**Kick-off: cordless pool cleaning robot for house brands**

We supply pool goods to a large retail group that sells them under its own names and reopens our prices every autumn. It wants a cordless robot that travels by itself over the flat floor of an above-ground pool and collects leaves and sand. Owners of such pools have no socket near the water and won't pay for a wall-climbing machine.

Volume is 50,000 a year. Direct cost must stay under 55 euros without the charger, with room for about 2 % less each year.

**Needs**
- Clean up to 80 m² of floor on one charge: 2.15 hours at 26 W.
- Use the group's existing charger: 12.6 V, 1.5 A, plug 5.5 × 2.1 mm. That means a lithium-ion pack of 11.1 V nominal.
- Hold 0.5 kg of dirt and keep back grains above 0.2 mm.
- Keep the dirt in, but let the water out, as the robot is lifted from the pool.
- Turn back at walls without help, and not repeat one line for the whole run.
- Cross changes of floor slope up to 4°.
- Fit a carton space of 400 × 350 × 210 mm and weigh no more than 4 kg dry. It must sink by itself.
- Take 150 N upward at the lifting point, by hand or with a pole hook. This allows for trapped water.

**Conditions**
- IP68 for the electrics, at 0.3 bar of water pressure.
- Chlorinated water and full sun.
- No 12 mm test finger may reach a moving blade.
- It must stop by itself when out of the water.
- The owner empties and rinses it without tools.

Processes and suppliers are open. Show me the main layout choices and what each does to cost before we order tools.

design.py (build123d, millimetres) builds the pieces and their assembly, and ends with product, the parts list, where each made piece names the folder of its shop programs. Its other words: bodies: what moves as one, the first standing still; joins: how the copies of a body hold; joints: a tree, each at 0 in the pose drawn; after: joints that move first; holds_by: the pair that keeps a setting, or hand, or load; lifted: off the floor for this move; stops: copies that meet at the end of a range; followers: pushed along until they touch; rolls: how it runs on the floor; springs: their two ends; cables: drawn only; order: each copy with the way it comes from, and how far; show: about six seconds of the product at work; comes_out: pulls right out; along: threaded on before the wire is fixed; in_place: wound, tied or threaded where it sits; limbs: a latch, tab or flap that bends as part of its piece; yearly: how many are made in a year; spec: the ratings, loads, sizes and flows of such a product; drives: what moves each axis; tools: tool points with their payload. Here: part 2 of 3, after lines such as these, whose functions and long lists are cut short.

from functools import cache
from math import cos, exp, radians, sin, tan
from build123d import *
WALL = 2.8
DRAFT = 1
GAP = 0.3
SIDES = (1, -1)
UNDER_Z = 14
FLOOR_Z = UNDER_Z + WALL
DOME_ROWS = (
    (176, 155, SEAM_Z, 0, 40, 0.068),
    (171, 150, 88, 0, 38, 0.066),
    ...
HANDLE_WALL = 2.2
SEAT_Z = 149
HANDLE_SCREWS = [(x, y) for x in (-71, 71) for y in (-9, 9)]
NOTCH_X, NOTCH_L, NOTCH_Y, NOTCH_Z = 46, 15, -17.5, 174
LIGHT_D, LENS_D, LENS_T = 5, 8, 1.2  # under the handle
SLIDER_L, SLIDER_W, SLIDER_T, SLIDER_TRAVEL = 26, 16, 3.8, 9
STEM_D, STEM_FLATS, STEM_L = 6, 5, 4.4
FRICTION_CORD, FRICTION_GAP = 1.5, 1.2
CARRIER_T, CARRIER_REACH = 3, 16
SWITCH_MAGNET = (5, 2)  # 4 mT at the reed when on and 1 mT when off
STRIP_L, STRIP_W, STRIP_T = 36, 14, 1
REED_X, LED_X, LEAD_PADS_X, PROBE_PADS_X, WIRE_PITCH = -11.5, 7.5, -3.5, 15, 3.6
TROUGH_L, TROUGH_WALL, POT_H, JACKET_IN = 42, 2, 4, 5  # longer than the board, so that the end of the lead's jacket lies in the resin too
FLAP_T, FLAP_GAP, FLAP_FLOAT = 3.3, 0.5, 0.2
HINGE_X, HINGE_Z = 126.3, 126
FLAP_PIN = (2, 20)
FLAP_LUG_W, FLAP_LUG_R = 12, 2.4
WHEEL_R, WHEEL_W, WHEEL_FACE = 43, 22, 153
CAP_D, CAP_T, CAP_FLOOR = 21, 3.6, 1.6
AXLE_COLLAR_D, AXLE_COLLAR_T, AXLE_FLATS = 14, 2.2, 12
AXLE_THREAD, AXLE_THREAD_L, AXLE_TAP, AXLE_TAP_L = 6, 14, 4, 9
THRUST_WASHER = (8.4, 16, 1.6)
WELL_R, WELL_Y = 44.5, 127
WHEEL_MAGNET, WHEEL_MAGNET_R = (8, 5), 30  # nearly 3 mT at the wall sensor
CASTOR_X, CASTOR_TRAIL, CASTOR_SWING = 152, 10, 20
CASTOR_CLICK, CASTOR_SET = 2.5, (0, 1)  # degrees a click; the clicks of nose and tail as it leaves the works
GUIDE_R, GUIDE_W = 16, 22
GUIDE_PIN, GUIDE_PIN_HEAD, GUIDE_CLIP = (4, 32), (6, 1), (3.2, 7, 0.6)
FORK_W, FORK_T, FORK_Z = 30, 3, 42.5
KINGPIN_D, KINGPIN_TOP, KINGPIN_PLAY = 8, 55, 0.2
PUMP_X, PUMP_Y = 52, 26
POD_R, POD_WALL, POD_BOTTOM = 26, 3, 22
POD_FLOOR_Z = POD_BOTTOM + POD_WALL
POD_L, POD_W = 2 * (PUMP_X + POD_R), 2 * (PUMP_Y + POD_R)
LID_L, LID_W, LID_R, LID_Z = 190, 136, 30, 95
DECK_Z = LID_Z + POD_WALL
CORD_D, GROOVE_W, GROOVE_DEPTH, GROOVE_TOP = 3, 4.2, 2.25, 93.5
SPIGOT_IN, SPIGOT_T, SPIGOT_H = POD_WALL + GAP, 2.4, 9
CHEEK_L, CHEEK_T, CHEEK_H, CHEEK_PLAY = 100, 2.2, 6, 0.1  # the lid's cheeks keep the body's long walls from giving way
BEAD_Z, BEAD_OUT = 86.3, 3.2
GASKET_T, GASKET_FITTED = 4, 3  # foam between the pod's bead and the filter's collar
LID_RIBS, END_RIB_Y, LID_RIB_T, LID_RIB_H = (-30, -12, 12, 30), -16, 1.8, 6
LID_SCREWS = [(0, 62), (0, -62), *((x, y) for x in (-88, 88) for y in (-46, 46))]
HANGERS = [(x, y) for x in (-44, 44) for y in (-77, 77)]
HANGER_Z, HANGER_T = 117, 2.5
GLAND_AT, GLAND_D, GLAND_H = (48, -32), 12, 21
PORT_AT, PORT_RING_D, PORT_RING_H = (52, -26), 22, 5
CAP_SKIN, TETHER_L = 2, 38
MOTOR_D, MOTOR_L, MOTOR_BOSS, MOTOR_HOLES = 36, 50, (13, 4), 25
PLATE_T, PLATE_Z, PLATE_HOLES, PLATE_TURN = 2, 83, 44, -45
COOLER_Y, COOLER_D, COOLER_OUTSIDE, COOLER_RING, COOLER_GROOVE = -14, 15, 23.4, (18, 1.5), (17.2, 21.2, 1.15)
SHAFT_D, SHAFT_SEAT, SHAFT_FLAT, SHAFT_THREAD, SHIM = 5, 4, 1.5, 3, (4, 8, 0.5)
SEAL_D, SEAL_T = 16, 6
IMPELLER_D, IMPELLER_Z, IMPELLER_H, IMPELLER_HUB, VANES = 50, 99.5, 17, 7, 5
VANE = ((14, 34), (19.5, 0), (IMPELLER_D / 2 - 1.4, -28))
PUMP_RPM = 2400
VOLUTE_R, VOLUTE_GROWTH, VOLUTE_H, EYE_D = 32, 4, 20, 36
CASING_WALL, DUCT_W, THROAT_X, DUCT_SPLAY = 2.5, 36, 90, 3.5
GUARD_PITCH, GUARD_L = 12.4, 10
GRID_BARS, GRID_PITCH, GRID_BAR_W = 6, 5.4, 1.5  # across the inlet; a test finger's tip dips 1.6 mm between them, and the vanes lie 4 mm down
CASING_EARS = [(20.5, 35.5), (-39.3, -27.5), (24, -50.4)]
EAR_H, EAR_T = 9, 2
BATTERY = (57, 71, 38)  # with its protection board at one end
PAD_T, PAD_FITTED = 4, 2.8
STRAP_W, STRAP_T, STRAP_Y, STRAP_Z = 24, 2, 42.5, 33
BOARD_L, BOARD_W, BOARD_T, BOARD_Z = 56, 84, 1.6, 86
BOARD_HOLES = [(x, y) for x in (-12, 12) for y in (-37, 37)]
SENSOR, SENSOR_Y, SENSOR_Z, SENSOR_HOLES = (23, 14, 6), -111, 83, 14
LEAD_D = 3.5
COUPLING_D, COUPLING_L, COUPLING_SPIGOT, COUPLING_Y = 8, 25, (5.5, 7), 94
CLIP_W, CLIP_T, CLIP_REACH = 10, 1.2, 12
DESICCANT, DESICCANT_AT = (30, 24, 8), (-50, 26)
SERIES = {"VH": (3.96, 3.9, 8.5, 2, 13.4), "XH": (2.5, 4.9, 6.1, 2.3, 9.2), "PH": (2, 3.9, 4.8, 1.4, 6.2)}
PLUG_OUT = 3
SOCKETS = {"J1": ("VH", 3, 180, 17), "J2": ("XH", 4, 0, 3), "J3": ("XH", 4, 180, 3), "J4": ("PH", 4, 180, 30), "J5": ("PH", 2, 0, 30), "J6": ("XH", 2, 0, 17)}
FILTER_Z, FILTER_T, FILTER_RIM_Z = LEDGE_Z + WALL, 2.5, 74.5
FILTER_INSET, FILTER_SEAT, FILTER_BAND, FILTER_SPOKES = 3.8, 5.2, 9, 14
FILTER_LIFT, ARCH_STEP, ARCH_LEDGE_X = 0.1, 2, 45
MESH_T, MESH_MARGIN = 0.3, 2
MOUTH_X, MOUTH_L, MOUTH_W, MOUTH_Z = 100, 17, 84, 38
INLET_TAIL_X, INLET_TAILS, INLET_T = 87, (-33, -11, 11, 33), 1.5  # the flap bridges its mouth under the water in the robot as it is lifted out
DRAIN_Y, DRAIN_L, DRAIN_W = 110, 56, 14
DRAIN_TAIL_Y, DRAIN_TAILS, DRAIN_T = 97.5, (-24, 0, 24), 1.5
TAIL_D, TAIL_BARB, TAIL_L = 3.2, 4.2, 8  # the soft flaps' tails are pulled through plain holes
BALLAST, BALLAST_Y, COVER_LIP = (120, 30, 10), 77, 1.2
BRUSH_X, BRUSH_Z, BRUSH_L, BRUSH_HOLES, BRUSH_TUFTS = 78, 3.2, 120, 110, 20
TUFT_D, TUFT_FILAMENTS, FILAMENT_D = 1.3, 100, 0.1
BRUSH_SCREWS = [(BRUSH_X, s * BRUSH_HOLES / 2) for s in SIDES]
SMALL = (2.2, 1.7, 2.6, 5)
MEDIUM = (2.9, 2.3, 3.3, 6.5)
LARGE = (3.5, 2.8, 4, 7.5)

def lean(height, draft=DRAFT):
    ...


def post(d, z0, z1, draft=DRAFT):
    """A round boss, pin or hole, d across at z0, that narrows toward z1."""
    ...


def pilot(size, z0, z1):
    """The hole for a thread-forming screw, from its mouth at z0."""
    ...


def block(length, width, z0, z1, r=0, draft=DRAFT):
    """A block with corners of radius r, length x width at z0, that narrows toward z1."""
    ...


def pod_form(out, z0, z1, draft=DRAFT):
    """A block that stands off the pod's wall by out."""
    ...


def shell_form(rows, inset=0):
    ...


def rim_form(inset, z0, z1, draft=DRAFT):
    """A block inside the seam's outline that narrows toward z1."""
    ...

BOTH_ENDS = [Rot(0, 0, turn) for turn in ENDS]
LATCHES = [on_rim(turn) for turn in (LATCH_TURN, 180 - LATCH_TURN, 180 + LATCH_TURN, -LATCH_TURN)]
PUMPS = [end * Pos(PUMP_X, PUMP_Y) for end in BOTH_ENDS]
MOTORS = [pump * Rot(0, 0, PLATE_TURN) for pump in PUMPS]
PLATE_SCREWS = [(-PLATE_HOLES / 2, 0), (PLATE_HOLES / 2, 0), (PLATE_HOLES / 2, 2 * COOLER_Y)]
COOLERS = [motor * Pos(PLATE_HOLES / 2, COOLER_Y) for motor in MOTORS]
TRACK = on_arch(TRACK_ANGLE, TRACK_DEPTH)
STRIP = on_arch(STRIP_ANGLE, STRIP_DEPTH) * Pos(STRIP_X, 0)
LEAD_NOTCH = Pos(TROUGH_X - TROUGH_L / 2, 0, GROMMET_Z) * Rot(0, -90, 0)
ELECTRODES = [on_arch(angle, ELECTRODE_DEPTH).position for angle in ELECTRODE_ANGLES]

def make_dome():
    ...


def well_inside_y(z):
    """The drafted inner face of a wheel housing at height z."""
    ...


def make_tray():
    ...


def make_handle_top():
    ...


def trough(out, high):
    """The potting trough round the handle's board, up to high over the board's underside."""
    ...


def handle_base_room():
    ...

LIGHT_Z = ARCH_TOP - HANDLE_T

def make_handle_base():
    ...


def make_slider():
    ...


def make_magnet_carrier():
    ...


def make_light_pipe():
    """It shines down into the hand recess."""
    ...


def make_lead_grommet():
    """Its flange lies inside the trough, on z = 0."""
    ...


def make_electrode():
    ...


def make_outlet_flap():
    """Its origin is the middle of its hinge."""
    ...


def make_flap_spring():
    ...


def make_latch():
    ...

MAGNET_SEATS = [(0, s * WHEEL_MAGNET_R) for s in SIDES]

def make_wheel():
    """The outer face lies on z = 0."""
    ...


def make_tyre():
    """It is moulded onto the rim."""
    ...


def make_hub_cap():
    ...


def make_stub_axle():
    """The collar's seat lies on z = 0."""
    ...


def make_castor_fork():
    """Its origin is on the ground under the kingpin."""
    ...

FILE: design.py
def make_guide_wheel():
    half, bore, hub, rim, web = GUIDE_W / 2, GUIDE_PIN[0] / 2 + 0.12, 4.6, GUIDE_R - 2.6, 1.25
    slope = lean(half + 1)
    with BuildPart() as wheel:
        with BuildSketch(Plane.XZ):
            side = [(bore + slope / 2, half + 0.4), (hub - slope, half + 0.4), (hub, web), (rim, web), (rim + slope, half), (GUIDE_R - 1.2, half), (GUIDE_R - slope, half - 1.2)]
            Polygon(*[(r, -z) for r, z in side], (GUIDE_R, 0), *side[::-1], (bore, 0), align=None)
        revolve(axis=Axis.Z)
    return wheel.part


def filter_area(inset, z0, z1, draft=DRAFT):
    """The filter's outline, inset from its edge, notched round both wheel housings."""
    notch_y = well_inside_y(FILTER_Z) + ARCH_STEP - 0.4 - inset
    notch_half = ((WELL_R + WALL) ** 2 - (FILTER_Z - WHEEL_R) ** 2) ** 0.5 + 0.7 + inset
    with BuildPart() as area:
        add(rim_form(FILTER_INSET + inset, z0, z1, draft))
        with Locations(*[end * Pos(0, notch_y + 25) for end in BOTH_ENDS]):
            add(block(2 * notch_half, 50, z0, z1, 0.6 + inset, -draft), mode=Mode.SUBTRACT)
    return area.part


def make_filter_mesh():
    with BuildPart() as mesh:
        add(filter_area(MESH_MARGIN, FILTER_Z, FILTER_Z + MESH_T, 0))
        add(pod_form(MESH_MARGIN + 1.5, FILTER_Z - 1, FILTER_Z + 1, 0), mode=Mode.SUBTRACT)
    return mesh.part


def make_filter_frame():
    top, rim, collar_z = FILTER_Z + FILTER_T, 2.4, BEAD_Z - GASKET_FITTED
    with BuildPart() as windows:
        add(filter_area(FILTER_BAND, FILTER_Z - 1, top + 1, 0))
        add(pod_form(FILTER_BAND, FILTER_Z - 1, top + 1, 0), mode=Mode.SUBTRACT)
        with PolarLocations(0, FILTER_SPOKES // 2, 0, 180):
            add(block(400, 4, FILTER_Z - 1, top + 1, draft=0), mode=Mode.SUBTRACT)
    with BuildPart() as frame:
        add(filter_area(0, FILTER_Z, FILTER_RIM_Z))
        add(filter_area(rim - 0.2, FILTER_RIM_Z, top), mode=Mode.SUBTRACT)
        add(pod_form(2.8, top, collar_z))  # the collar, on which the pod's gasket bears
        add(pod_form(0.2, FILTER_Z, collar_z, -DRAFT), mode=Mode.SUBTRACT)
        add(windows.part, mode=Mode.SUBTRACT)
        add(make_filter_mesh(), mode=Mode.SUBTRACT)
    return frame.part


def make_collar_gasket():
    with BuildPart() as gasket:
        add(pod_form(BEAD_OUT, 0, GASKET_T, 0))
        add(pod_form(0, 0, GASKET_T, 0), mode=Mode.SUBTRACT)
    return gasket.part


TETHER_AT, TETHER_Z = (PORT_AT[0], PORT_AT[1] + TETHER_L), POD_BOTTOM - PORT_RING_H - CAP_SKIN


def make_pod_body():
    flange_z, floor_z, bore = LID_Z - POD_WALL, POD_FLOOR_Z, GROOVE_DEPTH - SPIGOT_IN
    with BuildPart() as body:
        add(pod_form(0, flange_z, POD_BOTTOM))
        fillet(faces().sort_by(Axis.Z)[0].edges(), 4)
        add([block(LID_L, LID_W, LID_Z, flange_z, LID_R), pod_form(BEAD_OUT, BEAD_Z, flange_z, -DRAFT)])
        with Locations(*LID_SCREWS):
            add(post(LARGE[3], flange_z, LID_Z - 13))
        with Locations(PORT_AT):
            add(post(PORT_RING_D, POD_BOTTOM, POD_BOTTOM - PORT_RING_H))
            add(post(PORT_RING_D - 4, POD_BOTTOM - PORT_RING_H, POD_BOTTOM), mode=Mode.SUBTRACT)
        with Locations(TETHER_AT):
            add(post(MEDIUM[3], POD_BOTTOM, TETHER_Z))
            add(pilot(MEDIUM, TETHER_Z, POD_BOTTOM), mode=Mode.SUBTRACT)
        add(pod_form(-POD_WALL, LID_Z, floor_z), mode=Mode.SUBTRACT)
        fillet([e for e in edges() if abs(e.center().Z - floor_z) < 0.01], 1.5)
        add([pod_form(bore, LID_Z, GROOVE_TOP - GROOVE_W, DRAFT / 2), pod_form(bore + 0.9, LID_Z, LID_Z - 2, 30)], mode=Mode.SUBTRACT)  # the O-ring's bore and its lead-in
        with Locations(*[(s * (BATTERY[0] / 2 + GAP + 1), 0) for s in SIDES]):  # the battery's cradle, which also stiffens the floor
            add(block(2, POD_W - 2 * POD_WALL, floor_z, floor_z + 10))
        with Locations(*[(0, s * STRAP_Y) for s in SIDES]):
            add(post(MEDIUM[3], floor_z, STRAP_Z))
            add(pilot(MEDIUM, STRAP_Z, floor_z - 0.5), mode=Mode.SUBTRACT)
        with Locations(*LID_SCREWS):
            add(pilot(LARGE, LID_Z, LID_Z - 11), mode=Mode.SUBTRACT)
        with Locations(PORT_AT):
            add(post(12.2, POD_BOTTOM, floor_z, 0), mode=Mode.SUBTRACT)  # M12 panel socket
    return body.part


def make_pod_lid():
    boss = MEDIUM[3]
    seal_z, ring_z, tower, arm_w = DECK_Z - SEAL_T, PLATE_Z + PLATE_T + GAP, 15, SENSOR[0] + 1
    hanging = [(motor * Pos(at), PLATE_Z + PLATE_T) for motor in MOTORS for at in PLATE_SCREWS]
    hanging += [(Pos(at), BOARD_Z) for at in BOARD_HOLES] + [(Pos(s * SENSOR_HOLES / 2, SENSOR_Y), SENSOR_Z) for s in SIDES]
    with BuildPart() as spigot:
        add(pod_form(-SPIGOT_IN, LID_Z, LID_Z - SPIGOT_H, DRAFT / 2))
        chamfer(faces().sort_by(Axis.Z)[0].edges(), 0.6)
        add(pod_form(GROOVE_DEPTH - SPIGOT_IN - GAP, LID_Z, GROOVE_TOP))
        add(pod_form(-SPIGOT_IN - SPIGOT_T, LID_Z - SPIGOT_H, LID_Z, DRAFT / 2), mode=Mode.SUBTRACT)
    with BuildPart() as cheek:
        add(block(CHEEK_L, CHEEK_T, LID_Z, LID_Z - CHEEK_H))
        chamfer(faces().sort_by(Axis.Z)[0].edges(), 0.5)
    with BuildPart() as lid:
        with BuildSketch(Plane.XY.offset(LID_Z)):
            RectangleRounded(LID_L, LID_W, LID_R)
            Rectangle(CHEEK_L, LID_W + 2 * (CHEEK_PLAY + CHEEK_T))
            with Locations(*[(x, y * 0.85) for x, y in HANGERS]):
                SlotCenterToCenter(0.3 * abs(HANGERS[0][1]), tower + 2, rotation=90)
            with Locations((0, (SENSOR_Y - 6) / 2)):  # the arm of the wall sensor
                RectangleRounded(arm_w, 6 - SENSOR_Y, 5)
            with Locations((0, (COUPLING_Y + 6) / 2)):  # the arm of the lead's clip
                RectangleRounded(CLIP_W + 8, COUPLING_Y + 6, 5)
        extrude(amount=POD_WALL)
        add(spigot.part)
        with GridLocations(0, LID_W + 2 * CHEEK_PLAY + CHEEK_T, 1, 2):
            add(cheek.part)
        with Locations(*[(x, 0) for x in LID_RIBS]):  # ribs against the water's pressure
            add(block(LID_RIB_T, POD_W - 2 * (POD_WALL + GAP + 1), LID_Z, LID_Z - LID_RIB_H + 0.8))
        rib_end = POD_L / 2 - SPIGOT_IN - 1
        with Locations(*[end * Pos((LID_RIBS[-1] + rib_end) / 2, END_RIB_Y) for end in BOTH_ENDS]):
            add(block(rib_end - LID_RIBS[-1], LID_RIB_T, LID_Z, LID_Z - LID_RIB_H + 0.8))
        with Locations(*[(s * SENSOR_HOLES / 2, SENSOR_Y + 31) for s in SIDES]):  # ribs on the sensor's arm
            add(block(LID_RIB_T, 65, DECK_Z, DECK_Z + LID_RIB_H))
        with Locations((0, COUPLING_Y - CLIP_REACH)):
            add(post(LARGE[3], LID_Z, DECK_Z - 13))
            add(pilot(LARGE, DECK_Z, DECK_Z - 11), mode=Mode.SUBTRACT)
        with Locations(*HANGERS):
            add(post(tower, DECK_Z, HANGER_Z + 1))
            add([post(tower - 5, LID_Z, HANGER_Z - HANGER_T), post(LARGE[2], LID_Z, HANGER_Z, 0), post(LARGE[3] + GAP, HANGER_Z, HANGER_Z + 1, -20)], mode=Mode.SUBTRACT)
        with Locations(*PUMPS):  # seat of the shaft seal, over a grease pocket
            add(post(SEAL_D + 5, LID_Z, seal_z - 3.5))
            add(post(MOTOR_BOSS[0] + 4.4, seal_z - 3.5, ring_z))  # a ring centres the motor's boss under the seal
            add([post(MOTOR_BOSS[0] + 0.15, seal_z - 3.5, ring_z, 0), post(MOTOR_BOSS[0] + 0.15, ring_z + 0.5, ring_z, -30)], mode=Mode.SUBTRACT)
            add([post(SEAL_D - 0.3, seal_z, DECK_Z, -DRAFT / 2), post(SEAL_D - 0.3, DECK_Z - 0.6, DECK_Z, -30), post(10, seal_z, seal_z - 1.5), post(SHAFT_D + 0.6, seal_z, seal_z - 4, 0)], mode=Mode.SUBTRACT)
        with Locations(*[pump * Pos(at) for pump in PUMPS for at in CASING_EARS]):
            add(post(boss, DECK_Z, DECK_Z + EAR_H))
            add(pilot(MEDIUM, DECK_Z + EAR_H, DECK_Z), mode=Mode.SUBTRACT)
        with Locations(*COOLERS):
            add(post(COOLER_OUTSIDE, PLATE_Z + PLATE_T, LID_Z, -DRAFT))
        for at, z in hanging:
            with Locations(at):
                add(post(boss, LID_Z, z))
                add(pilot(MEDIUM, z, LID_Z), mode=Mode.SUBTRACT)
        with Locations(*[cooler * Pos(0, 0, PLATE_Z + PLATE_T) for cooler in COOLERS]):
            add([post(COOLER_D, 0, DECK_Z - PLATE_Z, -5), washer(*COOLER_GROOVE)], mode=Mode.SUBTRACT)
        with Locations(*LID_SCREWS):
            add(post(LARGE[2], LID_Z, DECK_Z, 0), mode=Mode.SUBTRACT)
        with Locations(*[end * Pos(GLAND_AT) for end in BOTH_ENDS]):
            add(post(GLAND_D + 0.2, LID_Z, DECK_Z, 0), mode=Mode.SUBTRACT)
    return lid.part


PLATE_EAR, PLATE_MIDDLE = 5.5, 15


def make_motor_plate():
    with BuildPart() as plate:
        with BuildSketch():
            reach = PLATE_HOLES / 2 + PLATE_EAR
            foot, bulge = 2 * COOLER_Y - 4.8, (PLATE_HOLES + COOLER_OUTSIDE) / 2 + 0.8
            wing = [(reach - 2 * PLATE_EAR, foot), (reach, foot), (bulge, COOLER_Y - 6), (bulge, COOLER_Y + 6)]
            Polygon(*wing, (reach - 2.5, PLATE_EAR), (0, PLATE_MIDDLE), (2.5 - reach, PLATE_EAR), (-reach, 1.5), (-reach, -PLATE_EAR), (0, -PLATE_MIDDLE), align=None)
            fillet(vertices(), 3)
            Circle(MOTOR_BOSS[0] / 2 + 0.05, mode=Mode.SUBTRACT)
            with Locations(*PLATE_SCREWS):
                Circle(MEDIUM[2] / 2, mode=Mode.SUBTRACT)
            with GridLocations(MOTOR_HOLES, 0, 2, 1):
                Circle(1.7, mode=Mode.SUBTRACT)  # M3
        extrude(amount=PLATE_T)
    return plate.part


def shaft_section(play=0):
    with BuildSketch() as section:
        Circle(SHAFT_SEAT / 2 + play)
        with Locations((SHAFT_FLAT + play + SHAFT_D / 2, 0)):
            Rectangle(SHAFT_D, SHAFT_D, mode=Mode.SUBTRACT)
    return section.sketch


def make_impeller():
    """It turns anticlockwise, seen from above; the vanes trail."""
    disc = 2
    with BuildPart() as impeller:
        add([post(IMPELLER_D, 0, disc), post(11, 0, IMPELLER_HUB)])
        with BuildSketch(Plane.XY.offset(disc)):
            vane = Edge.make_three_point_arc(*[Vector(r, 0).rotate(Axis.Z, turn) for r, turn in VANE])
            with PolarLocations(0, VANES):
                SlotArc(vane, 2)
        extrude(amount=IMPELLER_H - disc, taper=DRAFT)
        extrude(shaft_section(0.05), amount=IMPELLER_HUB, mode=Mode.SUBTRACT)
    return impeller.part


def volute(out, z1):
    """The spiral chamber and its throat, about the pump's axis, grown by out."""
    wires = []
    for z in (DECK_Z, z1):
        grow = out - lean(z - DECK_Z)
        near, far, end = DUCT_W / 2 - PUMP_Y + grow, -DUCT_W / 2 - PUMP_Y - grow, THROAT_X - PUMP_X + grow
        tongue = Vector(((VOLUTE_R - 0.6 + grow) ** 2 - near**2) ** 0.5, near, z)
        spiral = [Vector(VOLUTE_R + VOLUTE_GROWTH * turn / 90 + grow, 0, z).rotate(Axis.Z, turn) for turn in range(15, 256, 30)]
        corners = [Vector(0, far, z), Vector(end, far, z), Vector(end, near, z), tongue]
        wires.append(Wire([Edge.make_spline([tongue, *spiral, corners[0]], parameters=[0, *range(28, 269, 30), 283]), *map(Edge.make_line, corners, corners[1:])]))
    return Solid.make_loft(wires, ruled=True)


def duct(out, x0, x1=170):
    """The straight duct from the throat to the outlet, about the pump's axis; it widens outward."""
    wires = []
    for x in (x0, x1):
        run = x - THROAT_X
        half, top = DUCT_W / 2 - 0.4 + out + lean(run, DUCT_SPLAY), DECK_Z + VOLUTE_H - 0.2 + out + lean(run, 2.5)
        bottom = DECK_Z if out else DECK_Z + CASING_WALL + 0.4 - lean(run, 0.6)
        corners = [(half, bottom), (half - lean(top - bottom), top), (lean(top - bottom) - half, top), (-half, bottom)]
        wires.append(Wire.make_polygon([(x - PUMP_X, y - PUMP_Y, z) for y, z in corners]))
    return Solid.make_loft(wires, ruled=True)


def duct_room(x1=170):
    """The duct's passage, parted by two bars that keep a finger from the impeller."""
    x0 = THROAT_X - PUMP_X
    with BuildPart() as room:
        add(duct(0, THROAT_X - 3, x1))
        with Locations(*[Pos(0, s * GUARD_PITCH / 2 - PUMP_Y, DECK_Z + (VOLUTE_H + CASING_WALL) / 2) * Rot(0, 90, 0) for s in SIDES]):
            add(block(VOLUTE_H, 2, x0 - 4, x0 + GUARD_L), mode=Mode.SUBTRACT)
    return room.part


HINGE_ON_PUMP = Pos(HINGE_X - PUMP_X, -PUMP_Y, HINGE_Z)


def make_pump_casing():
    _, _, clear, boss = MEDIUM
    roof = DECK_Z + VOLUTE_H
    with BuildPart() as eye:  # the inlet, with its finger guard
        with BuildSketch(Plane.XY.offset(roof - 1)):
            Circle(EYE_D / 2)
            with GridLocations(0, GRID_PITCH, 1, GRID_BARS):
                Rectangle(EYE_D + 2, GRID_BAR_W, mode=Mode.SUBTRACT)
            Rectangle(GRID_BAR_W, EYE_D + 2, mode=Mode.SUBTRACT)  # a cross-bar keeps them from spreading
        extrude(amount=CASING_WALL + 2)
    with BuildPart() as casing:
        add(duct(CASING_WALL, THROAT_X + 1))
        add(shell_form(DOME_ROWS, FLAP_T + 0.05).moved(Pos(-PUMP_X, -PUMP_Y)), mode=Mode.INTERSECT)
        add(volute(CASING_WALL, roof + CASING_WALL))
        with Locations(*CASING_EARS):
            add(post(boss + 4.6, DECK_Z, DECK_Z + EAR_H + EAR_T))
        with Locations(*[HINGE_ON_PUMP * Pos(0, s * (FLAP_LUG_W / 2 - 1.4)) for s in SIDES]):  # the flap's lugs
            add(post(2 * FLAP_LUG_R, -1.4, 1.4, 0), rotation=(90, 0, 0))
            add(block(2 * FLAP_LUG_R - 0.1, 2.8, 0, -6, draft=-DRAFT))
        add([volute(0, roof), duct_room(), *eye.solids()], mode=Mode.SUBTRACT)
        with Locations(*CASING_EARS):
            add([post(boss + 0.5, DECK_Z, DECK_Z + EAR_H), post(clear, DECK_Z, DECK_Z + EAR_H + EAR_T, 0)], mode=Mode.SUBTRACT)
        add(flap_pin_hole(), mode=Mode.SUBTRACT)
    return casing.part


def flap_pin_hole():
    return post(FLAP_PIN[0] + 0.2, -FLAP_LUG_W / 2 - 1, FLAP_LUG_W / 2 + 1, 0).moved(HINGE_ON_PUMP * Rot(90, 0, 0))


BATTERY_Z = POD_FLOOR_Z + PAD_FITTED


def strap_section(inset=0):
    """The battery strap seen along x, filled down to its feet; inset by its thickness, the room under it."""
    half, top, foot = BATTERY[1] / 2 + GAP + STRAP_T - inset, BATTERY_Z + BATTERY[2] + STRAP_T - inset, STRAP_Z + STRAP_T - inset
    side = [(half, top), (half + lean(top - foot, 2), foot), (STRAP_Y + 4, foot), (STRAP_Y + 4, STRAP_Z - 2)]
    with BuildSketch(Plane.YZ) as section:
        Polygon(*[(-y, z) for y, z in side], *side[::-1], align=None)
        fillet(vertices().group_by(Axis.Y)[-1], STRAP_T + 0.8 - inset)
    return section.sketch


def make_battery_strap():
    with BuildPart() as strap:
        extrude(strap_section(), amount=STRAP_W, both=True)
        extrude(strap_section(STRAP_T), amount=STRAP_W, both=True, mode=Mode.SUBTRACT)
        add(block(STRAP_W, POD_W, STRAP_Z, LID_Z), mode=Mode.INTERSECT)
        with Locations(*[(0, s * STRAP_Y) for s in SIDES]):
            add(post(MEDIUM[2], STRAP_Z, STRAP_Z + STRAP_T, 0), mode=Mode.SUBTRACT)
    return strap.part


def cut_sheet(length, width, thickness, holes=(), hole_d=0, r=3):
    with BuildPart() as sheet:
        with BuildSketch():
            RectangleRounded(length, width, r)
            if holes:
                with Locations(*holes):
                    Circle(hole_d / 2, mode=Mode.SUBTRACT)
        extrude(amount=thickness)
    return sheet.part


PAD = (BATTERY[0] - 4, BATTERY[1] - 4)
INLET_FLAP, INLET_FLAP_X = (29, MOUTH_W + 5), 96.5
DRAIN_FLAP, DRAIN_FLAP_Y = (DRAIN_L + 8, 28), 107
STRAINER = (DRAIN_L + 8, DRAIN_W + 6)


def make_battery_pad():
    return cut_sheet(*PAD, PAD_T)


def flap_tail(z, way):
    """It is pulled through the tray's wall until its barb springs out behind it."""
    with BuildPart() as tail:
        add([post(TAIL_D, z, z + way * WALL, 0), post(TAIL_BARB, z + way * WALL, z + way * (WALL + 2), 25), post(2.2, z + way * WALL, z + way * TAIL_L)])
    return tail.part


def make_inlet_flap():
    with BuildPart() as flap:
        add(cut_sheet(*INLET_FLAP, INLET_T))
        with Locations(*[(INLET_TAIL_X - INLET_FLAP_X, y) for y in INLET_TAILS]):
            add(flap_tail(0, -1))
    return flap.part


def make_drain_flap():
    with BuildPart() as flap:
        add(cut_sheet(*DRAIN_FLAP, DRAIN_T))
        with Locations(*[(x, DRAIN_TAIL_Y - DRAIN_FLAP_Y) for x in DRAIN_TAILS]):
            add(flap_tail(DRAIN_T, 1))
    return flap.part


def make_drain_strainer():
    return cut_sheet(*STRAINER, MESH_T)


def make_main_board():
    with BuildPart() as board:
        add(cut_sheet(BOARD_L, BOARD_W, BOARD_T, BOARD_HOLES, 3.2))
        with Locations(on_board("J1")), GridLocations(0, SERIES["VH"][0], 1, SOCKETS["J1"][1]):  # the battery socket's pins; the smaller holes are left to the layout
            Hole(0.85)
    return board.part


def make_handle_board():
    return cut_sheet(STRIP_L, STRIP_W, STRIP_T, r=1.5)


def make_port_cap():
    skin, deep = CAP_SKIN, PORT_RING_H - 1
    with BuildPart() as cap:
        add(post(PORT_RING_D + 2 * skin - 0.6, -skin, deep, 0))
        with BuildSketch():  # a tab to pull it by, and a tether whose eye swivels on a boss of the pod
            with Locations((-PORT_RING_D / 2 - 2, 0)):
                SlotOverall(16, 10)
            with Locations((0, TETHER_L / 2)):
                Rectangle(5, TETHER_L)
            with Locations((0, TETHER_L)):
                Circle(MEDIUM[3] / 2 + 3)
                Circle(MEDIUM[3] / 2, mode=Mode.SUBTRACT)
        extrude(amount=-skin)
        with BuildSketch(Plane.XZ):  # the bore, with a bead that seals on the ring
            bore = PORT_RING_D / 2 - 0.35
            Polygon((0, 0), (bore, 0), (bore, deep - 2.6), (bore - GAP, deep - 1.6), (bore, deep - 0.6), (bore, deep), (0, deep), align=None)
        revolve(axis=Axis.Z, mode=Mode.SUBTRACT)
    return cap.part


def make_ballast():
    with BuildPart() as ballast:
        Box(*BALLAST)
    return ballast.part


def make_ballast_cover():
    length, width, _ = BALLAST
    with BuildPart() as cover:
        add([block(length + 4.6, width + 4.6, 0, 2, 2.3), block(length + 0.6, width + 0.6, 0, 0.2 - COVER_LIP, 1)])
        add(block(length - 2.6, width - 2.6, -COVER_LIP, 0, 0.5), mode=Mode.SUBTRACT)
    return cover.part


# Bought parts
def turned(*profile):
    with BuildPart() as body:
        with BuildSketch(Plane.XZ):
            Polygon(*profile, align=None)
        revolve(axis=Axis.Z)
    return body.part


def hexagon(flats, z0, z1):
    with BuildPart() as body:
        with BuildSketch(Plane.XY.offset(z0)):
            RegularPolygon(flats / 2, 6, major_radius=False)
        extrude(amount=z1 - z0)
    return body.part


def pan_screw(d, length, head_d, head_h, point):
    with BuildPart() as screw:
        add(turned((0, -length), (0.1 * d if point > 1 else 0.38 * d, -length), (d / 2, point - length), (d / 2, 0), (head_d / 2, 0), (head_d / 2, 0.55 * head_h), (0.32 * head_d, head_h), (0, head_h)))
        with Locations((0, 0, head_h)), PolarLocations(0, 2, 0, 180):
            Box(0.55 * head_d, 0.14 * head_d, 1.1 * head_h, mode=Mode.SUBTRACT)
    return screw.part


def tapping_screw(size, length):
    d = size[0]
    return pan_screw(d, length, 1.9 * d, 0.83 * d, 0.8 * d)


def make_hub_screw():  # ISO 7380 M4 x 8
    with BuildPart() as screw:
        with BuildSketch(Plane.XZ):
            with BuildLine():
                Polyline((1.6, 2.2), (0, 2.2), (0, -8), (1.55, -8), (2, -7.5), (2, 0), (3.8, 0), (3.8, 0.33))
                RadiusArc((3.8, 0.33), (1.6, 2.2), -4)
            make_face()
        revolve(axis=Axis.Z)
        add(hexagon(2.5, 0.9, 2.2), mode=Mode.SUBTRACT)
    return screw.part


def nut(d, flats, high, collar=0):
    with BuildPart() as body:
        add(hexagon(flats, 0, high))
        if collar:
            add(post(0.94 * flats, high, high + collar, 20))
        add(post(d, 0, high + collar, 0), mode=Mode.SUBTRACT)
    return body.part


def washer(bore, outside, thick):
    return turned((bore / 2, 0), (outside / 2, 0), (outside / 2, thick), (bore / 2, thick))


def dowel(d, length, edge=0.2):
    return turned((0, 0), (d / 2 - edge, 0), (d / 2, edge), (d / 2, length - edge), (d / 2 - edge, length), (0, length))


def make_guide_pin():
    """Headed, with a groove for an E-clip; the head seats on z = 0."""
    r, length, head, groove = GUIDE_PIN[0] / 2, GUIDE_PIN[1], GUIDE_PIN_HEAD[0] / 2, GUIDE_CLIP[0] / 2
    far = FORK_W + GUIDE_CLIP[2] + 0.05
    return turned((0, -GUIDE_PIN_HEAD[1]), (head, -GUIDE_PIN_HEAD[1]), (head, 0), (r, 0), (r, FORK_W), (groove, FORK_W), (groove, far), (r, far), (r, length - 0.4), (r - 0.4, length), (0, length))


def make_guide_clip():  # DIN 6799
    with BuildPart() as clip:
        add(washer(*GUIDE_CLIP))
        with Locations((GUIDE_CLIP[1] / 2, 0)):
            Box(GUIDE_CLIP[1], 0.85 * GUIDE_CLIP[0], GUIDE_CLIP[1], mode=Mode.SUBTRACT)
    return clip.part


def o_ring(bore, cord):
    with BuildPart() as ring:
        Torus((bore + cord) / 2, cord / 2)
    return ring.part


def make_pod_seal():
    """An O-ring, as it lies in its groove."""
    with BuildPart() as ring:
        add(pod_form((GROOVE_DEPTH + CORD_D) / 2 - SPIGOT_IN, 0, CORD_D, 0))
        add(pod_form((GROOVE_DEPTH - CORD_D) / 2 - SPIGOT_IN, 0, CORD_D, 0), mode=Mode.SUBTRACT)
        fillet([e for z in (0, -1) for e in faces().sort_by(Axis.Z)[z].edges()], CORD_D / 2 - 0.05)
    return ring.part


MOTOR_LEAD_Z = 5 - MOTOR_L
SHAFT_SHOULDER = IMPELLER_Z - SHIM[2] - PLATE_Z
SHAFT_FLAT_L = SHIM[2] + IMPELLER_HUB - 0.5  # it ends inside the hub, so that the nut clamps the hub on the shim
SHAFT_END = SHAFT_SHOULDER + SHAFT_FLAT_L + 7


def make_motor():
    """The front face lies on z = 0."""
    with BuildPart() as motor:
        add([post(MOTOR_D, 0, -MOTOR_L, 0), post(MOTOR_BOSS[0], 0, MOTOR_BOSS[1], 0)])
        chamfer(faces().sort_by(Axis.Z)[0].edges(), 1)
        add(post(SHAFT_D + 0.04, MOTOR_BOSS[1], 4 - MOTOR_L, 0), mode=Mode.SUBTRACT)
        with GridLocations(MOTOR_HOLES, 0, 2, 1):
            add(post(3, 0, -5, 0), mode=Mode.SUBTRACT)
    return motor.part


def make_motor_shaft():
    """Only the shoulder is as wide as the seal's lips, and a cone leads them over it."""
    r, thread, seat_end = SHAFT_D / 2, SHAFT_THREAD / 2, SHAFT_SHOULDER + SHAFT_FLAT_L
    with BuildPart() as shaft:
        add(turned((0, 4 - MOTOR_L), (r, 4 - MOTOR_L), (r, SHAFT_SHOULDER - 0.7), (r - 0.15, SHAFT_SHOULDER), (0, SHAFT_SHOULDER)))
        extrude(Plane.XY.offset(SHAFT_SHOULDER) * shaft_section(), amount=SHAFT_FLAT_L)
        chamfer(edges().filter_by(GeomType.CIRCLE).group_by(Axis.Z)[-1], 0.3)
        add(turned((0, seat_end), (thread, seat_end), (thread, SHAFT_END - 0.3), (thread - 0.3, SHAFT_END), (0, SHAFT_END)))
    return shaft.part


def make_shaft_seal():
    """Two lips with grease between them, drawn as they sit on the shaft."""
    lip, r = SHAFT_D / 2 - 0.1, SEAL_D / 2
    return turned((r - 0.4, 0), (r, 0.6), (r, SEAL_T), (r - 1.6, SEAL_T), (r - 1.6, 2), (lip + 1.6, 2), (lip + 1.6, SEAL_T - 0.6), (lip + 0.6, SEAL_T - 0.6), (lip, 4.4), (lip, 3.8), (lip + 0.7, 2), (lip, 0.9), (lip, 0.4), (lip + 1, 0))


def make_gland():
    """M12 x 1.5, tightened on its cable; its sealing ring lies on z = 0."""
    with BuildPart() as gland:  # body, seals and dome nut in one
        add([post(15, 0, 1, 0), hexagon(15, 1, 5), post(GLAND_D, -7, 6, 0), hexagon(15, 6, 13.5), post(14.4, 13.5, GLAND_H, 18)])
        add(post(LEAD_D + 0.1, -7, GLAND_H, 0), mode=Mode.SUBTRACT)
    return gland.part


def make_lead_socket():
    """The pod's half of the handle lead's coupling; its mouth lies on z = 0."""
    r, (spigot, deep) = COUPLING_D / 2, COUPLING_SPIGOT
    return turned((spigot / 2, 0), (r, 0), (r, COUPLING_L - 6), (r - 1.4, COUPLING_L), (0, COUPLING_L), (0, deep), (spigot / 2, deep))


def make_lead_plug():
    r, (spigot, deep) = COUPLING_D / 2, COUPLING_SPIGOT
    return turned((0, -COUPLING_L), (r - 1.4, -COUPLING_L), (r, 6 - COUPLING_L), (r, 0), (spigot / 2 + 0.03, 0), (spigot / 2 + 0.03, deep - 0.6), (spigot / 2 - 0.4, deep - 0.1), (0, deep - 0.1))


def make_lead_clip():
    """A P-clip, drawn shut; it holds along y, and its screw stands at +x."""
    r, end = COUPLING_D / 2 + CLIP_T, CLIP_REACH + CLIP_W / 2
    with BuildPart() as clip:
        with BuildSketch(Plane.XZ):
            with Locations((end / 2, CLIP_T)):
                Rectangle(end, 2 * CLIP_T)
            with Locations((0, r)):
                Circle(r)
                Circle(r - CLIP_T, mode=Mode.SUBTRACT)
        extrude(amount=CLIP_W / 2, both=True)
        fillet(edges().filter_by(Axis.Z).group_by(Axis.X)[-1], 0.4 * CLIP_W)
        with Locations((CLIP_REACH, 0, 2 * CLIP_T)):
            Hole(2.2)
    return clip.part


def make_charge_socket():
    """DC 5.5 x 2.1 in an M12 neck; the flange seats on z = 0 and holds an O-ring."""
    with BuildPart() as socket:
        add(turned((0, -14), (6, -14), (6, 1.2), (7.7, 1.2), (7.7, 0), (8.5, 0), (8.5, 2.6), (2.9, 2.6), (2.9, -7), (1, -7), (1, 1), (0, 1)))
        with Locations((0, 0, -16)), GridLocations(5, 0, 2, 1):
            Box(0.4, 2.2, 4.4)
    return socket.part


def make_battery():
    with BuildPart() as pack:
        Box(*BATTERY, align=(Align.CENTER, Align.CENTER, Align.MIN))
        fillet(edges().filter_by(Axis.Y), 9)
    return pack.part


def make_desiccant_bag():
    with BuildPart() as bag:
        Box(*DESICCANT, align=(Align.CENTER, Align.CENTER, Align.MIN))
        fillet(edges(), 3)
    return bag.part


def make_wall_sensor():
    length, width, high = SENSOR
    with BuildPart() as sensor:
        with Locations((0, -3)):
            add(block(length, width, 0, -high, 1, 0))
        with GridLocations(SENSOR_HOLES, 0, 2, 1):
            add(post(MEDIUM[2], 0, -high, 0), mode=Mode.SUBTRACT)
    return sensor.part


BRUSH_BACK = 4


def make_brush_strip():
    with BuildPart() as brush:
        add(block(8, BRUSH_L, 0, -BRUSH_BACK, 3, 0))
        with GridLocations(0, 5, 1, BRUSH_TUFTS):
            add(post(TUFT_D, -BRUSH_BACK, BRUSH_Z - UNDER_Z, -4))
        with GridLocations(0, BRUSH_HOLES, 1, 2):
            add(post(MEDIUM[2], 0, -BRUSH_BACK, 0), mode=Mode.SUBTRACT)
    return brush.part

def make_potting():
    """Clear resin round the handle's board, its parts and its leads."""
    with BuildPart() as resin:
        add(trough(0, POT_H))
        add(handle_base_room(), mode=Mode.INTERSECT)
        with Locations(STRIP):
            add([make_handle_board(), block(STRIP_L - 3, STRIP_W - 3, STRIP_T, POT_H - 0.6, draft=0)], mode=Mode.SUBTRACT)
        with Locations(STRIP * Pos(LED_X, 0)):
            add(post(LIGHT_D + 1, 0, -3, 0), mode=Mode.SUBTRACT)
        with Locations(LEAD_NOTCH):
            add([make_lead_grommet(), post(LEAD_D, 1, -JACKET_IN, 0)], mode=Mode.SUBTRACT)
    return resin.part


def socket_sizes(series, pins):
    pitch, more, high, behind, before = SERIES[series]
    return pitch * (pins - 1) + more, high, behind, before


def plug_form(series, pins, grip=0.06):
    """A keyed plug, seated; the origin is in the middle of the socket's pins, on the board."""
    width, high, _, before = socket_sizes(series, pins)
    with BuildPart() as plug:
        with BuildSketch(Plane.YZ.offset(1.5)):
            with Locations((0, high / 2)):
                Rectangle(width - 1.6 + grip, high - 1.9 + grip)
            with Locations((0, high - 0.9)):
                Rectangle(1.2, 0.8)
        extrude(amount=before + PLUG_OUT - 1.5)
    return plug.part


def socket_form(series, pins):
    width, high, behind, before = socket_sizes(series, pins)
    with BuildPart() as socket:
        with Locations(((before - behind) / 2, 0)):
            add(block(before + behind, width, 0, high, draft=0))
        add(plug_form(series, pins, 0), mode=Mode.SUBTRACT)
    return socket.part


def on_board(ref):
    """Where a socket stands on the main board; its mouth is at the edge."""
    series, _, end, along = SOCKETS[ref]
    return Rot(0, 0, end) * Pos(BOARD_L / 2 - SERIES[series][4], along, BOARD_T)


FLIP = Rot(180, 0, 0)
HUBS = [end * Pos(0, 0, WHEEL_R) * Rot(-90, 0, 0) for end in BOTH_ENDS]
CASTORS = [end * Pos(CASTOR_X, 0) * Rot(0, 0, clicks * CASTOR_CLICK) for end, clicks in zip(BOTH_ENDS, CASTOR_SET)]
GUIDES = [castor * Pos(-CASTOR_TRAIL, 0, GUIDE_R) * Rot(90, 0, 0) for castor in CASTORS]
HINGES = [end * Pos(HINGE_X, 0, HINGE_Z) for end in BOTH_ENDS]
GLANDS = [end * Pos(GLAND_AT) for end in BOTH_ENDS]
SPRINGS = [hinge * Rot(90, 0, 0) for hinge in HINGES]
SLIDER_ON = TRACK * Pos(SLIDER_TRAVEL / 2, 0)
CARRIER_Z = -HANDLE_WALL - FRICTION_GAP
MAIN_BOARD = Pos(0, 0, BOARD_Z) * FLIP
COUPLING = Pos(-CLIP_W, COUPLING_Y, DECK_Z + CLIP_T + COUPLING_D / 2) * Rot(0, 90, 0)
CLIP_SCREW = Pos(0, COUPLING_Y - CLIP_REACH, DECK_Z + 2 * CLIP_T)
AXLE_SEAT = well_inside_y(WHEEL_R - AXLE_THREAD / 2)
M3_WASHER, M6_WASHER, LARGE_WASHER = (3.2, 7, 0.5), (6.4, 12, 1.6), (3.7, 11, 0.8)
LOCKNUT_T, SOCKET_NUT_T = 5, 3


def sockets_of(series, pins):
    return [MAIN_BOARD * on_board(ref) for ref, (*kind, _, _) in SOCKETS.items() if kind == [series, pins]]


if __name__ == "__main__":
    latch, outlet_flap, flap_spring, electrode = make_latch(), make_outlet_flap(), make_flap_spring(), make_electrode()
    wheel, tyre, hub_cap, stub_axle = make_wheel(), make_tyre(), make_hub_cap(), make_stub_axle()
    castor_fork, guide_wheel = make_castor_fork(), make_guide_wheel()
    motor, motor_shaft, motor_plate, impeller, pump_casing = make_motor(), make_motor_shaft(), make_motor_plate(), make_impeller(), make_pump_casing()
    inlet_flap, drain_flap, drain_strainer = make_inlet_flap(), make_drain_flap(), make_drain_strainer()
    ballast, ballast_cover, brush_strip = make_ballast(), make_ballast_cover(), make_brush_strip()
    shaft_seal, gland, hub_screw = make_shaft_seal(), make_gland(), make_hub_screw()
    short_screw, long_screw, stout_screw = tapping_screw(MEDIUM, 9.5), tapping_screw(MEDIUM, 13), tapping_screw(LARGE, 13)
    assembly = Compound(children=[
        Pos() * make_tray(),  # Tray-1
        *[end * Pos(0, BALLAST_Y, FLOOR_Z + BALLAST[2] / 2) * ballast for end in BOTH_ENDS],  # Ballast
        *[end * Pos(0, BALLAST_Y, FLOOR_Z + BALLAST[2] + COVER_LIP) * ballast_cover for end in BOTH_ENDS],  # Ballast cover
        *[end * Pos(INLET_FLAP_X, 0, MOUTH_Z) * inlet_flap for end in BOTH_ENDS],  # Inlet flap
        *[end * Pos(0, DRAIN_FLAP_Y, UNDER_Z - DRAIN_T) * drain_flap for end in BOTH_ENDS],  # Drain flap
        *[end * Pos(0, DRAIN_Y, FLOOR_Z) * drain_strainer for end in BOTH_ENDS],  # Drain strainer
        *[end * Pos(BRUSH_X, 0, UNDER_Z) * brush_strip for end in BOTH_ENDS],  # Brush strip
        *[end * Pos(x, y, UNDER_Z - BRUSH_BACK) * FLIP * long_screw for end in BOTH_ENDS for x, y in BRUSH_SCREWS],  # Brush screw
        *[hub * Pos(0, 0, WELL_Y) * stub_axle for hub in HUBS],  # Stub axle
        *[hub * Pos(0, 0, AXLE_SEAT) * FLIP * washer(*M6_WASHER) for hub in HUBS],  # Axle washer
        *[hub * Pos(0, 0, AXLE_SEAT - M6_WASHER[2]) * FLIP * nut(AXLE_THREAD, 10, 5.2, 1.8) for hub in HUBS],  # Axle nut
        *[hub * Pos(0, 0, WELL_Y + AXLE_COLLAR_T) * washer(*THRUST_WASHER) for hub in HUBS],  # Thrust washer
        *[hub * Pos(0, 0, WHEEL_FACE) * wheel for hub in HUBS],  # Wheel
        *[hub * Pos(0, 0, WHEEL_FACE) * tyre for hub in HUBS],  # Tyre
        *[hub * Pos(x, y, WHEEL_FACE - WHEEL_W + 0.5) * dowel(*WHEEL_MAGNET) for hub in HUBS for x, y in MAGNET_SEATS],  # Wheel magnet
        *[hub * Pos(0, 0, WHEEL_FACE - CAP_T) * hub_cap for hub in HUBS],  # Hub cap
        *[hub * Pos(0, 0, WHEEL_FACE - CAP_T + CAP_FLOOR) * hub_screw for hub in HUBS],  # Hub screw
        *[castor * castor_fork for castor in CASTORS],  # Castor fork
        *[castor * Pos(0, 0, KINGPIN_TOP) * washer(*LARGE_WASHER) for castor in CASTORS],  # Kingpin washer
        *[castor * Pos(0, 0, KINGPIN_TOP + LARGE_WASHER[2]) * tapping_screw(LARGE, 9.5) for castor in CASTORS],  # Kingpin screw
        *[guide * guide_wheel for guide in GUIDES],  # Guide wheel
        *[guide * Pos(0, 0, -FORK_W / 2) * make_guide_pin() for guide in GUIDES],  # Guide pin
        *[guide * Pos(0, 0, FORK_W / 2) * Rot(0, 0, 90) * make_guide_clip() for guide in GUIDES],  # Guide clip
        Pos() * make_filter_frame(),  # Filter frame-1
        Pos() * make_filter_mesh(),  # Filter mesh-1
        Pos() * make_dome(),  # Dome-1
        *[place * latch for place in LATCHES],  # Latch
        *[hinge * outlet_flap for hinge in HINGES],  # Outlet flap
        *[hinge * Rot(90, 0, 0) * Pos(0, 0, -FLAP_PIN[1] / 2) * dowel(*FLAP_PIN) for hinge in HINGES],  # Flap pin
        *[place * flap_spring for place in SPRINGS],  # Flap spring
        Pos() * make_handle_base(),  # Handle base-1
        Pos() * make_handle_top(),  # Handle top-1
        *[Pos(x, y, SEAT_Z - WALL) * FLIP * long_screw for x, y in HANDLE_SCREWS],  # Handle screw
        SLIDER_ON * make_slider(),  # Slider-1
        SLIDER_ON * Pos(0, 0, CARRIER_Z + FRICTION_GAP / 2) * o_ring(STEM_D, FRICTION_CORD),  # Friction ring-1
        SLIDER_ON * Pos(CARRIER_REACH / 2, 0, CARRIER_Z) * make_magnet_carrier(),  # Magnet carrier-1
        SLIDER_ON * Pos(CARRIER_REACH, 0, CARRIER_Z - SWITCH_MAGNET[1]) * dowel(*SWITCH_MAGNET),  # Switch magnet-1
        SLIDER_ON * Pos(0, 0, CARRIER_Z - CARRIER_T) * FLIP * tapping_screw(SMALL, 8),  # Slider screw-1
        Pos(0, 0, LIGHT_Z - 0.04) * make_light_pipe(),  # Light pipe-1
        *[Pos(at.X, NOTCH_Y + lean(NOTCH_Z - at.Z), at.Z) * Rot(90, 0, 0) * electrode for at in ELECTRODES],  # Electrode
        STRIP * make_handle_board(),  # Handle board-1
        LEAD_NOTCH * make_lead_grommet(),  # Lead grommet-1
        Pos() * make_potting(),  # Potting-1
        Pos() * make_pod_lid(),  # Pod lid-1
        *[Pos(x, y, HANGER_Z - HANGER_T) * FLIP * stout_screw for x, y in HANGERS],  # Hanger screw
        Pos() * make_pod_body(),  # Pod body-1
        Pos(0, 0, GROOVE_TOP - (GROOVE_W + CORD_D) / 2) * make_pod_seal(),  # Pod seal-1
        Pos(0, 0, BEAD_Z - GASKET_T) * make_collar_gasket(),  # Collar gasket-1
        *[Pos(x, y, DECK_Z) * stout_screw for x, y in LID_SCREWS],  # Lid screw
        *[place * Pos(0, 0, PLATE_Z) * motor for place in MOTORS],  # Pump motor
        *[place * Pos(0, 0, PLATE_Z) * motor_shaft for place in MOTORS],  # Pump motor shaft
        *[place * Pos(0, 0, PLATE_Z) * motor_plate for place in MOTORS],  # Motor plate
        *[place * Pos(s * MOTOR_HOLES / 2, 0, PLATE_Z + PLATE_T) * pan_screw(3, 6, 5.6, 2.4, 0.4) for place in MOTORS for s in SIDES],  # Motor screw
        *[place * Pos(x, y, PLATE_Z) * FLIP * short_screw for place in MOTORS for x, y in PLATE_SCREWS],  # Plate screw
        *[place * Pos(0, 0, PLATE_Z + PLATE_T + COOLER_GROOVE[2] / 2) * o_ring(*COOLER_RING) for place in COOLERS],  # Plate seal
        *[pump * Pos(0, 0, DECK_Z - SEAL_T) * shaft_seal for pump in PUMPS],  # Shaft seal
        *[place * Pos(0, 0, IMPELLER_Z - SHIM[2]) * washer(*SHIM) for place in MOTORS],  # Impeller shim
        *[place * Pos(0, 0, IMPELLER_Z) * impeller for place in MOTORS],  # Impeller
        *[place * Pos(0, 0, IMPELLER_Z + IMPELLER_HUB) * washer(*M3_WASHER) for place in MOTORS],  # Impeller washer
        *[place * Pos(0, 0, IMPELLER_Z + IMPELLER_HUB + M3_WASHER[2]) * nut(SHAFT_THREAD, 5.5, 2.4, 1.6) for place in MOTORS],  # Impeller nut
        *[pump * pump_casing for pump in PUMPS],  # Pump casing
        *[pump * Pos(x, y, DECK_Z + EAR_H + EAR_T) * short_screw for pump in PUMPS for x, y in CASING_EARS],  # Casing screw
        *[place * Pos(0, 0, DECK_Z) * gland for place in GLANDS],  # Cable gland
        *[place * Pos(0, 0, LID_Z - LOCKNUT_T) * nut(GLAND_D, 18, LOCKNUT_T) for place in GLANDS],  # Gland locknut
        COUPLING * make_lead_socket(),  # Lead socket-1
        COUPLING * make_lead_plug(),  # Lead plug-1
        Pos(0, COUPLING_Y, DECK_Z) * Rot(0, 0, -90) * make_lead_clip(),  # Lead clip-1
        CLIP_SCREW * washer(*LARGE_WASHER),  # Clip washer-1
        CLIP_SCREW * Pos(0, 0, LARGE_WASHER[2]) * stout_screw,  # Clip screw-1
        Pos(0, SENSOR_Y, SENSOR_Z) * make_wall_sensor(),  # Wall sensor-1
        *[Pos(s * SENSOR_HOLES / 2, SENSOR_Y, SENSOR_Z - SENSOR[2]) * FLIP * long_screw for s in SIDES],  # Sensor screw
        MAIN_BOARD * make_main_board(),  # Main board-1
        *[MAIN_BOARD * Pos(x, y, BOARD_T) * short_screw for x, y in BOARD_HOLES],  # Board screw
        *[place * socket_form("VH", 3) for place in sockets_of("VH", 3)],  # Battery socket
        *[place * plug_form("VH", 3) for place in sockets_of("VH", 3)],  # Battery plug
        *[place * socket_form("XH", 4) for place in sockets_of("XH", 4)],  # Motor socket
        *[place * plug_form("XH", 4) for place in sockets_of("XH", 4)],  # Motor plug
        *[place * socket_form("PH", 4) for place in sockets_of("PH", 4)],  # Handle socket
        *[place * plug_form("PH", 4) for place in sockets_of("PH", 4)],  # Handle plug
        *[place * socket_form("PH", 2) for place in sockets_of("PH", 2)],  # Sensor socket
        *[place * plug_form("PH", 2) for place in sockets_of("PH", 2)],  # Sensor plug
        *[place * socket_form("XH", 2) for place in sockets_of("XH", 2)],  # Charge lead socket
        *[place * plug_form("XH", 2) for place in sockets_of("XH", 2)],  # Charge lead plug
        Pos(0, 0, POD_FLOOR_Z) * make_battery_pad(),  # Battery pad-1
        Pos(0, 0, BATTERY_Z) * make_battery(),  # Battery-1
        Pos() * make_battery_strap(),  # Battery strap-1
        *[Pos(0, s * STRAP_Y, STRAP_Z + STRAP_T) * short_screw for s in SIDES],  # Strap screw
        Pos(*DESICCANT_AT, POD_FLOOR_Z) * make_desiccant_bag(),  # Desiccant bag-1
        Pos(*PORT_AT, POD_BOTTOM) * FLIP * make_charge_socket(),  # Charge socket-1
        Pos(*PORT_AT, POD_BOTTOM - 0.6) * o_ring(12, 1.5),  # Socket seal-1
        Pos(*PORT_AT, POD_FLOOR_Z) * nut(12, 15, SOCKET_NUT_T),  # Socket nut-1
        Pos(*PORT_AT, POD_BOTTOM - PORT_RING_H) * make_port_cap(),  # Port cap-1
        Pos(*TETHER_AT, TETHER_Z) * FLIP * washer(*LARGE_WASHER),  # Tether washer-1
        Pos(*TETHER_AT, TETHER_Z - LARGE_WASHER[2]) * FLIP * tapping_screw(MEDIUM, 6.5),  # Tether screw-1
    ])


def copies(name, count):
    return [f"{name}-{k + 1}" for k in range(count)]


def point(place, *local):
    return list((place * Pos(*local)).position)


def way(place, *local):
    return list((place * Pos(*local)).position - place.position)


def made(material, finish, **more):
    return {"material": material, "finish": finish, **more}


def stainless(name):
    return {"bought": name, "material": "stainless steel 316", "finish": "stainless steel"}


def unit(name, finish, grams, *threads, **more):
    """A bought unit; each thread is male, diameter, pitch, x, from z, to z."""
    listed = [{"male": male, "d": d, "pitch": pitch, "from": [x, 0, z0], "to": [x, 0, z1]} for male, d, pitch, x, z0, z1 in threads]
    return {"bought": name, "finish": finish, "grams": grams, **({"threads": listed} if threads else {}), **more}


def put(names, side=None, travel=40):
    return {"put": names if isinstance(names, list) else [names], **({"from": list(side), "travel": travel} if side else {})}


def cable(d, finish, *through):
    return {"d": d, "finish": finish, "through": [["top", list(at), list(heading)] for at, heading in through]}


def plug_end(ref, aside=0):
    series, pins, _, _ = SOCKETS[ref]
    _, high, _, before = socket_sizes(series, pins)
    place = MAIN_BOARD * on_board(ref)
    return point(place, before + PLUG_OUT, aside, high / 2), way(place, -1, 0, 0)


UP, DOWN = (0, 0, 1), (0, 0, -1)
WHITE, GREY, BLACK = "#f4f4f4 plastic", "#38393c plastic", "#1b1b1d plastic"
POLES = ((-1, "red rubber"), (1, "black rubber"))
ENDS_NAMED, SIDES_NAMED = ("nose", "tail"), ("left", "right")
LATCH_NAMES = ("nose left latch", "tail left latch", "tail right latch", "nose right latch")
MOTOR = f"brushless motor 3650, 12 V 26 W {PUMP_RPM} rpm, with built-in driver that limits to 3 A, two ball bearings and stainless shaft"
GLAND = "watertight lead-through gland M12, black polyamide, for 3 to 6.5 mm, IP68"
JACK = "sealed DC barrel socket, panel 5.5 x 2.1, M12, 24 V 3 A"
PLUGS = {"J1": ("Battery", 1), "J2": ("Motor", 1), "J3": ("Motor", 2), "J4": ("Handle", 1), "J5": ("Sensor", 1), "J6": ("Charge lead", 1)}

MADE = {
    # The ABS that sees the sun is a UV-stable grade
    "Dome": made("ABS", WHITE),
    "Tray": made("ABS", GREY),
    "Handle top": made("ABS", BLACK),
    "Handle base": made("ABS", BLACK),
    "Slider": made("ABS", BLACK),
    "Magnet carrier": made("ABS", BLACK),
    "Light pipe": made("PC", "clear"),
    "Electrode": made("stainless steel 316", "stainless steel"),
    "Lead grommet": made("rubber EPDM", "black rubber"),
    "Outlet flap": made("ABS", BLACK),
    "Flap spring": made("stainless spring steel 301", "stainless steel", flexible=True),
    "Latch": made("acetal (POM)", GREY),
    "Wheel": made("ABS", GREY),
    "Tyre": made("TPE", "#2c2d30 rubber"),
    "Hub cap": made("acetal (POM)", GREY),
    "Stub axle": made("stainless steel 316", "stainless steel"),
    "Castor fork": made("acetal (POM)", GREY),
    "Guide wheel": made("acetal (POM)", GREY),
    "Filter frame": made("PP", "light grey plastic"),
    "Filter mesh": made("fabric", "white fabric"),  # woven nylon with openings of 178 micrometres, drawn as a closed sheet
    "Drain strainer": made("fabric", "white fabric"),  # the same mesh
    "Inlet flap": made("silicone", "light grey rubber"),
    "Drain flap": made("silicone", "dark grey rubber"),
    "Ballast": made("mild steel S235", "black paint"),
    "Ballast cover": made("ABS", GREY),
    "Pod body": made("ABS", GREY),
    "Pod lid": made("ABS", GREY),
    "Motor plate": made("aluminium 5052-H32", "aluminium"),
    "Impeller": made("PP-GF30", BLACK),
    "Pump casing": made("ABS", BLACK),
    "Battery strap": made("ABS", BLACK),
    "Battery pad": made("foam", "black foam"),  # soft cellular EPDM, self-adhesive
    "Collar gasket": made("foam", "black foam"),  # the same foam
    "Port cap": made("silicone", "black rubber"),
    "Main board": made("FR4", "green"),
    "Handle board": made("FR4", "green"),
}

BOUGHT = {
    "Pump motor": unit(MOTOR, "black paint", 180, *[(False, 3, 0.5, s * MOTOR_HOLES / 2, 0, -5) for s in SIDES]),
    "Pump motor shaft": unit(MOTOR, "stainless steel", 12, (True, SHAFT_THREAD, 0.5, 0, SHAFT_END, SHAFT_SHOULDER + SHAFT_FLAT_L), material="stainless steel 316"),
    "Shaft seal": unit("rotary shaft seal 5 x 16 x 6, double lip, FKM, stainless spring", "black rubber", 2, material="rubber FKM"),
    "Pod seal": unit("O-ring 142 x 3, silicone, 50 Shore A", "red rubber", 4, material="silicone"),
    "Battery": unit("lithium-ion battery pack 3S2P 18650, 11.1 V 6000 mAh, with protection board and thermistor", "blue plastic", 300),
    "Desiccant bag": unit("silica gel bag 5 g, self-adhesive", "white fabric", 5),
    "Charge socket": unit(JACK, "black plastic", 4, (True, 12, 1, 0, 0, -12)),
    "Socket nut": unit(JACK, "nickel", 1.5, (False, 12, 1, 0, 0, SOCKET_NUT_T), material="brass C360"),
    "Socket seal": {"bought": "ORING 12x1.5", "material": "rubber EPDM"},
    "Plate seal": {"bought": "ORING 18x1.5", "material": "rubber EPDM"},
    "Friction ring": {"bought": "ORING 6x1.5", "material": "rubber EPDM"},
    "Cable gland": unit(GLAND, "black plastic", 4, (True, GLAND_D, 1.5, 0, 0, -7), material="PA6"),
    "Gland locknut": unit(GLAND, "black plastic", 1, (False, GLAND_D, 1.5, 0, 0, LOCKNUT_T), material="PA6"),
    "Wall sensor": unit("potted reed sensor with flange, 23 x 14 x 6, IP68, 30 V 0.1 A", "black plastic", 4),
    "Wheel magnet": {"bought": "MAGNET 8x5", "finish": "black paint"},  # coated with epoxy against the water
    "Switch magnet": {"bought": "MAGNET 5x2", "finish": "black paint"},  # the same coat
    "Lead socket": unit("moulded in-line socket on its cable, 4 poles, 8 mm, keyed, IP68, 30 V 2 A", "black plastic", 3, material="PVC"),
    "Lead plug": unit("moulded in-line plug on its cable, 4 poles, 8 mm, keyed, IP68, 30 V 2 A", "black plastic", 3, material="PVC"),
    "Lead clip": unit("nylon P-clip 8 mm, 10 wide, M4, black", "black plastic", 0.75, material="PA6", flexible=True),
    "Brush strip": unit(f"tufted brush strip 120 x 8, PP back, soft nylon bristles, {TUFT_FILAMENTS} filaments of {FILAMENT_D} a tuft", "dark grey plastic", 5, material="PP"),
    "Potting": unit("clear polyurethane potting resin", "clear", 2, material="resin"),
    **{f"{name} {part}": unit(f"JST {SOCKETS[ref][0]} {SOCKETS[ref][1]}-pin {kind}", "white plastic", 0.6, material="PA6")
       for ref, (name, _) in PLUGS.items() for part, kind in (("socket", "side-entry header"), ("plug", "crimp plug"))},
    **{f"{name} screw": stainless("TAPPING 2.9x9.5") for name in ("Plate", "Casing", "Board", "Strap")},
    **{f"{name} screw": stainless("TAPPING 2.9x13") for name in ("Brush", "Handle", "Sensor")},
    **{f"{name} screw": stainless("TAPPING 3.5x13") for name in ("Hanger", "Lid", "Clip")},
    "Kingpin screw": stainless("TAPPING 3.5x9.5"),
    "Tether screw": stainless("TAPPING 2.9x6.5"),
    "Slider screw": stainless("TAPPING 2.2x8"),
    "Motor screw": stainless("ISO7045 M3x6"),  # with a locking patch
    "Hub screw": stainless("ISO7380 M4x8"),  # with a locking patch, as the wheel rubs on its cap
    "Axle nut": stainless("ISO7040 M6"),
    "Impeller nut": stainless("ISO10511 M3"),
    "Axle washer": stainless("ISO7089 M6"),
    "Impeller washer": stainless("ISO7089 M3"),
    "Impeller shim": stainless("shim ring DIN988 4 x 8 x 0.5"),
    **{f"{name} washer": stainless("large washer ISO7093 M3.5, 11 x 0.8") for name in ("Kingpin", "Clip", "Tether")},
    "Thrust washer": {"bought": "NYLON M8"},
    "Guide pin": stainless("headed pin 4 x 32 with a groove of 3.2 for an E-clip"),
    "Guide clip": stainless("DIN6799 3.2"),
    "Flap pin": stainless("ISO2338 2x20"),
}

TOP = [
    "Dome-1", "Handle base-1", "Handle top-1", "Light pipe-1", "Handle board-1", "Potting-1", *copies("Electrode", 2), *copies("Handle screw", 4),
    "Pod lid-1", "Pod body-1", "Pod seal-1", *copies("Hanger screw", 4), *copies("Lid screw", 6), *copies("Pump motor", 2), *copies("Motor plate", 2),
    *copies("Motor screw", 4), *copies("Plate screw", 6), *copies("Shaft seal", 2), *copies("Pump casing", 2), *copies("Casing screw", 6),
    *copies("Cable gland", 2), *copies("Gland locknut", 2), "Wall sensor-1", *copies("Sensor screw", 2), "Main board-1", *copies("Board screw", 4),
    *[f"{name} {part}-{k}" for name, k in PLUGS.values() for part in ("socket", "plug")], "Battery pad-1", "Battery-1", "Battery strap-1",
    *copies("Strap screw", 2), "Desiccant bag-1", "Charge socket-1", "Socket seal-1", "Socket nut-1", "Port cap-1",
    "Lead socket-1", "Lead plug-1", "Lead clip-1", "Clip washer-1", "Clip screw-1", "Lead grommet-1", "Collar gasket-1", "Tether washer-1", "Tether screw-1",
    *copies("Plate seal", 2), *copies("Flap spring", 2),
]
PAIR = list(zip((1, 2), ENDS_NAMED, SIDES_NAMED, SIDES))
FLAP_ROOT, LATCH_KNEE = -5.5, (0.8, 0, 75)
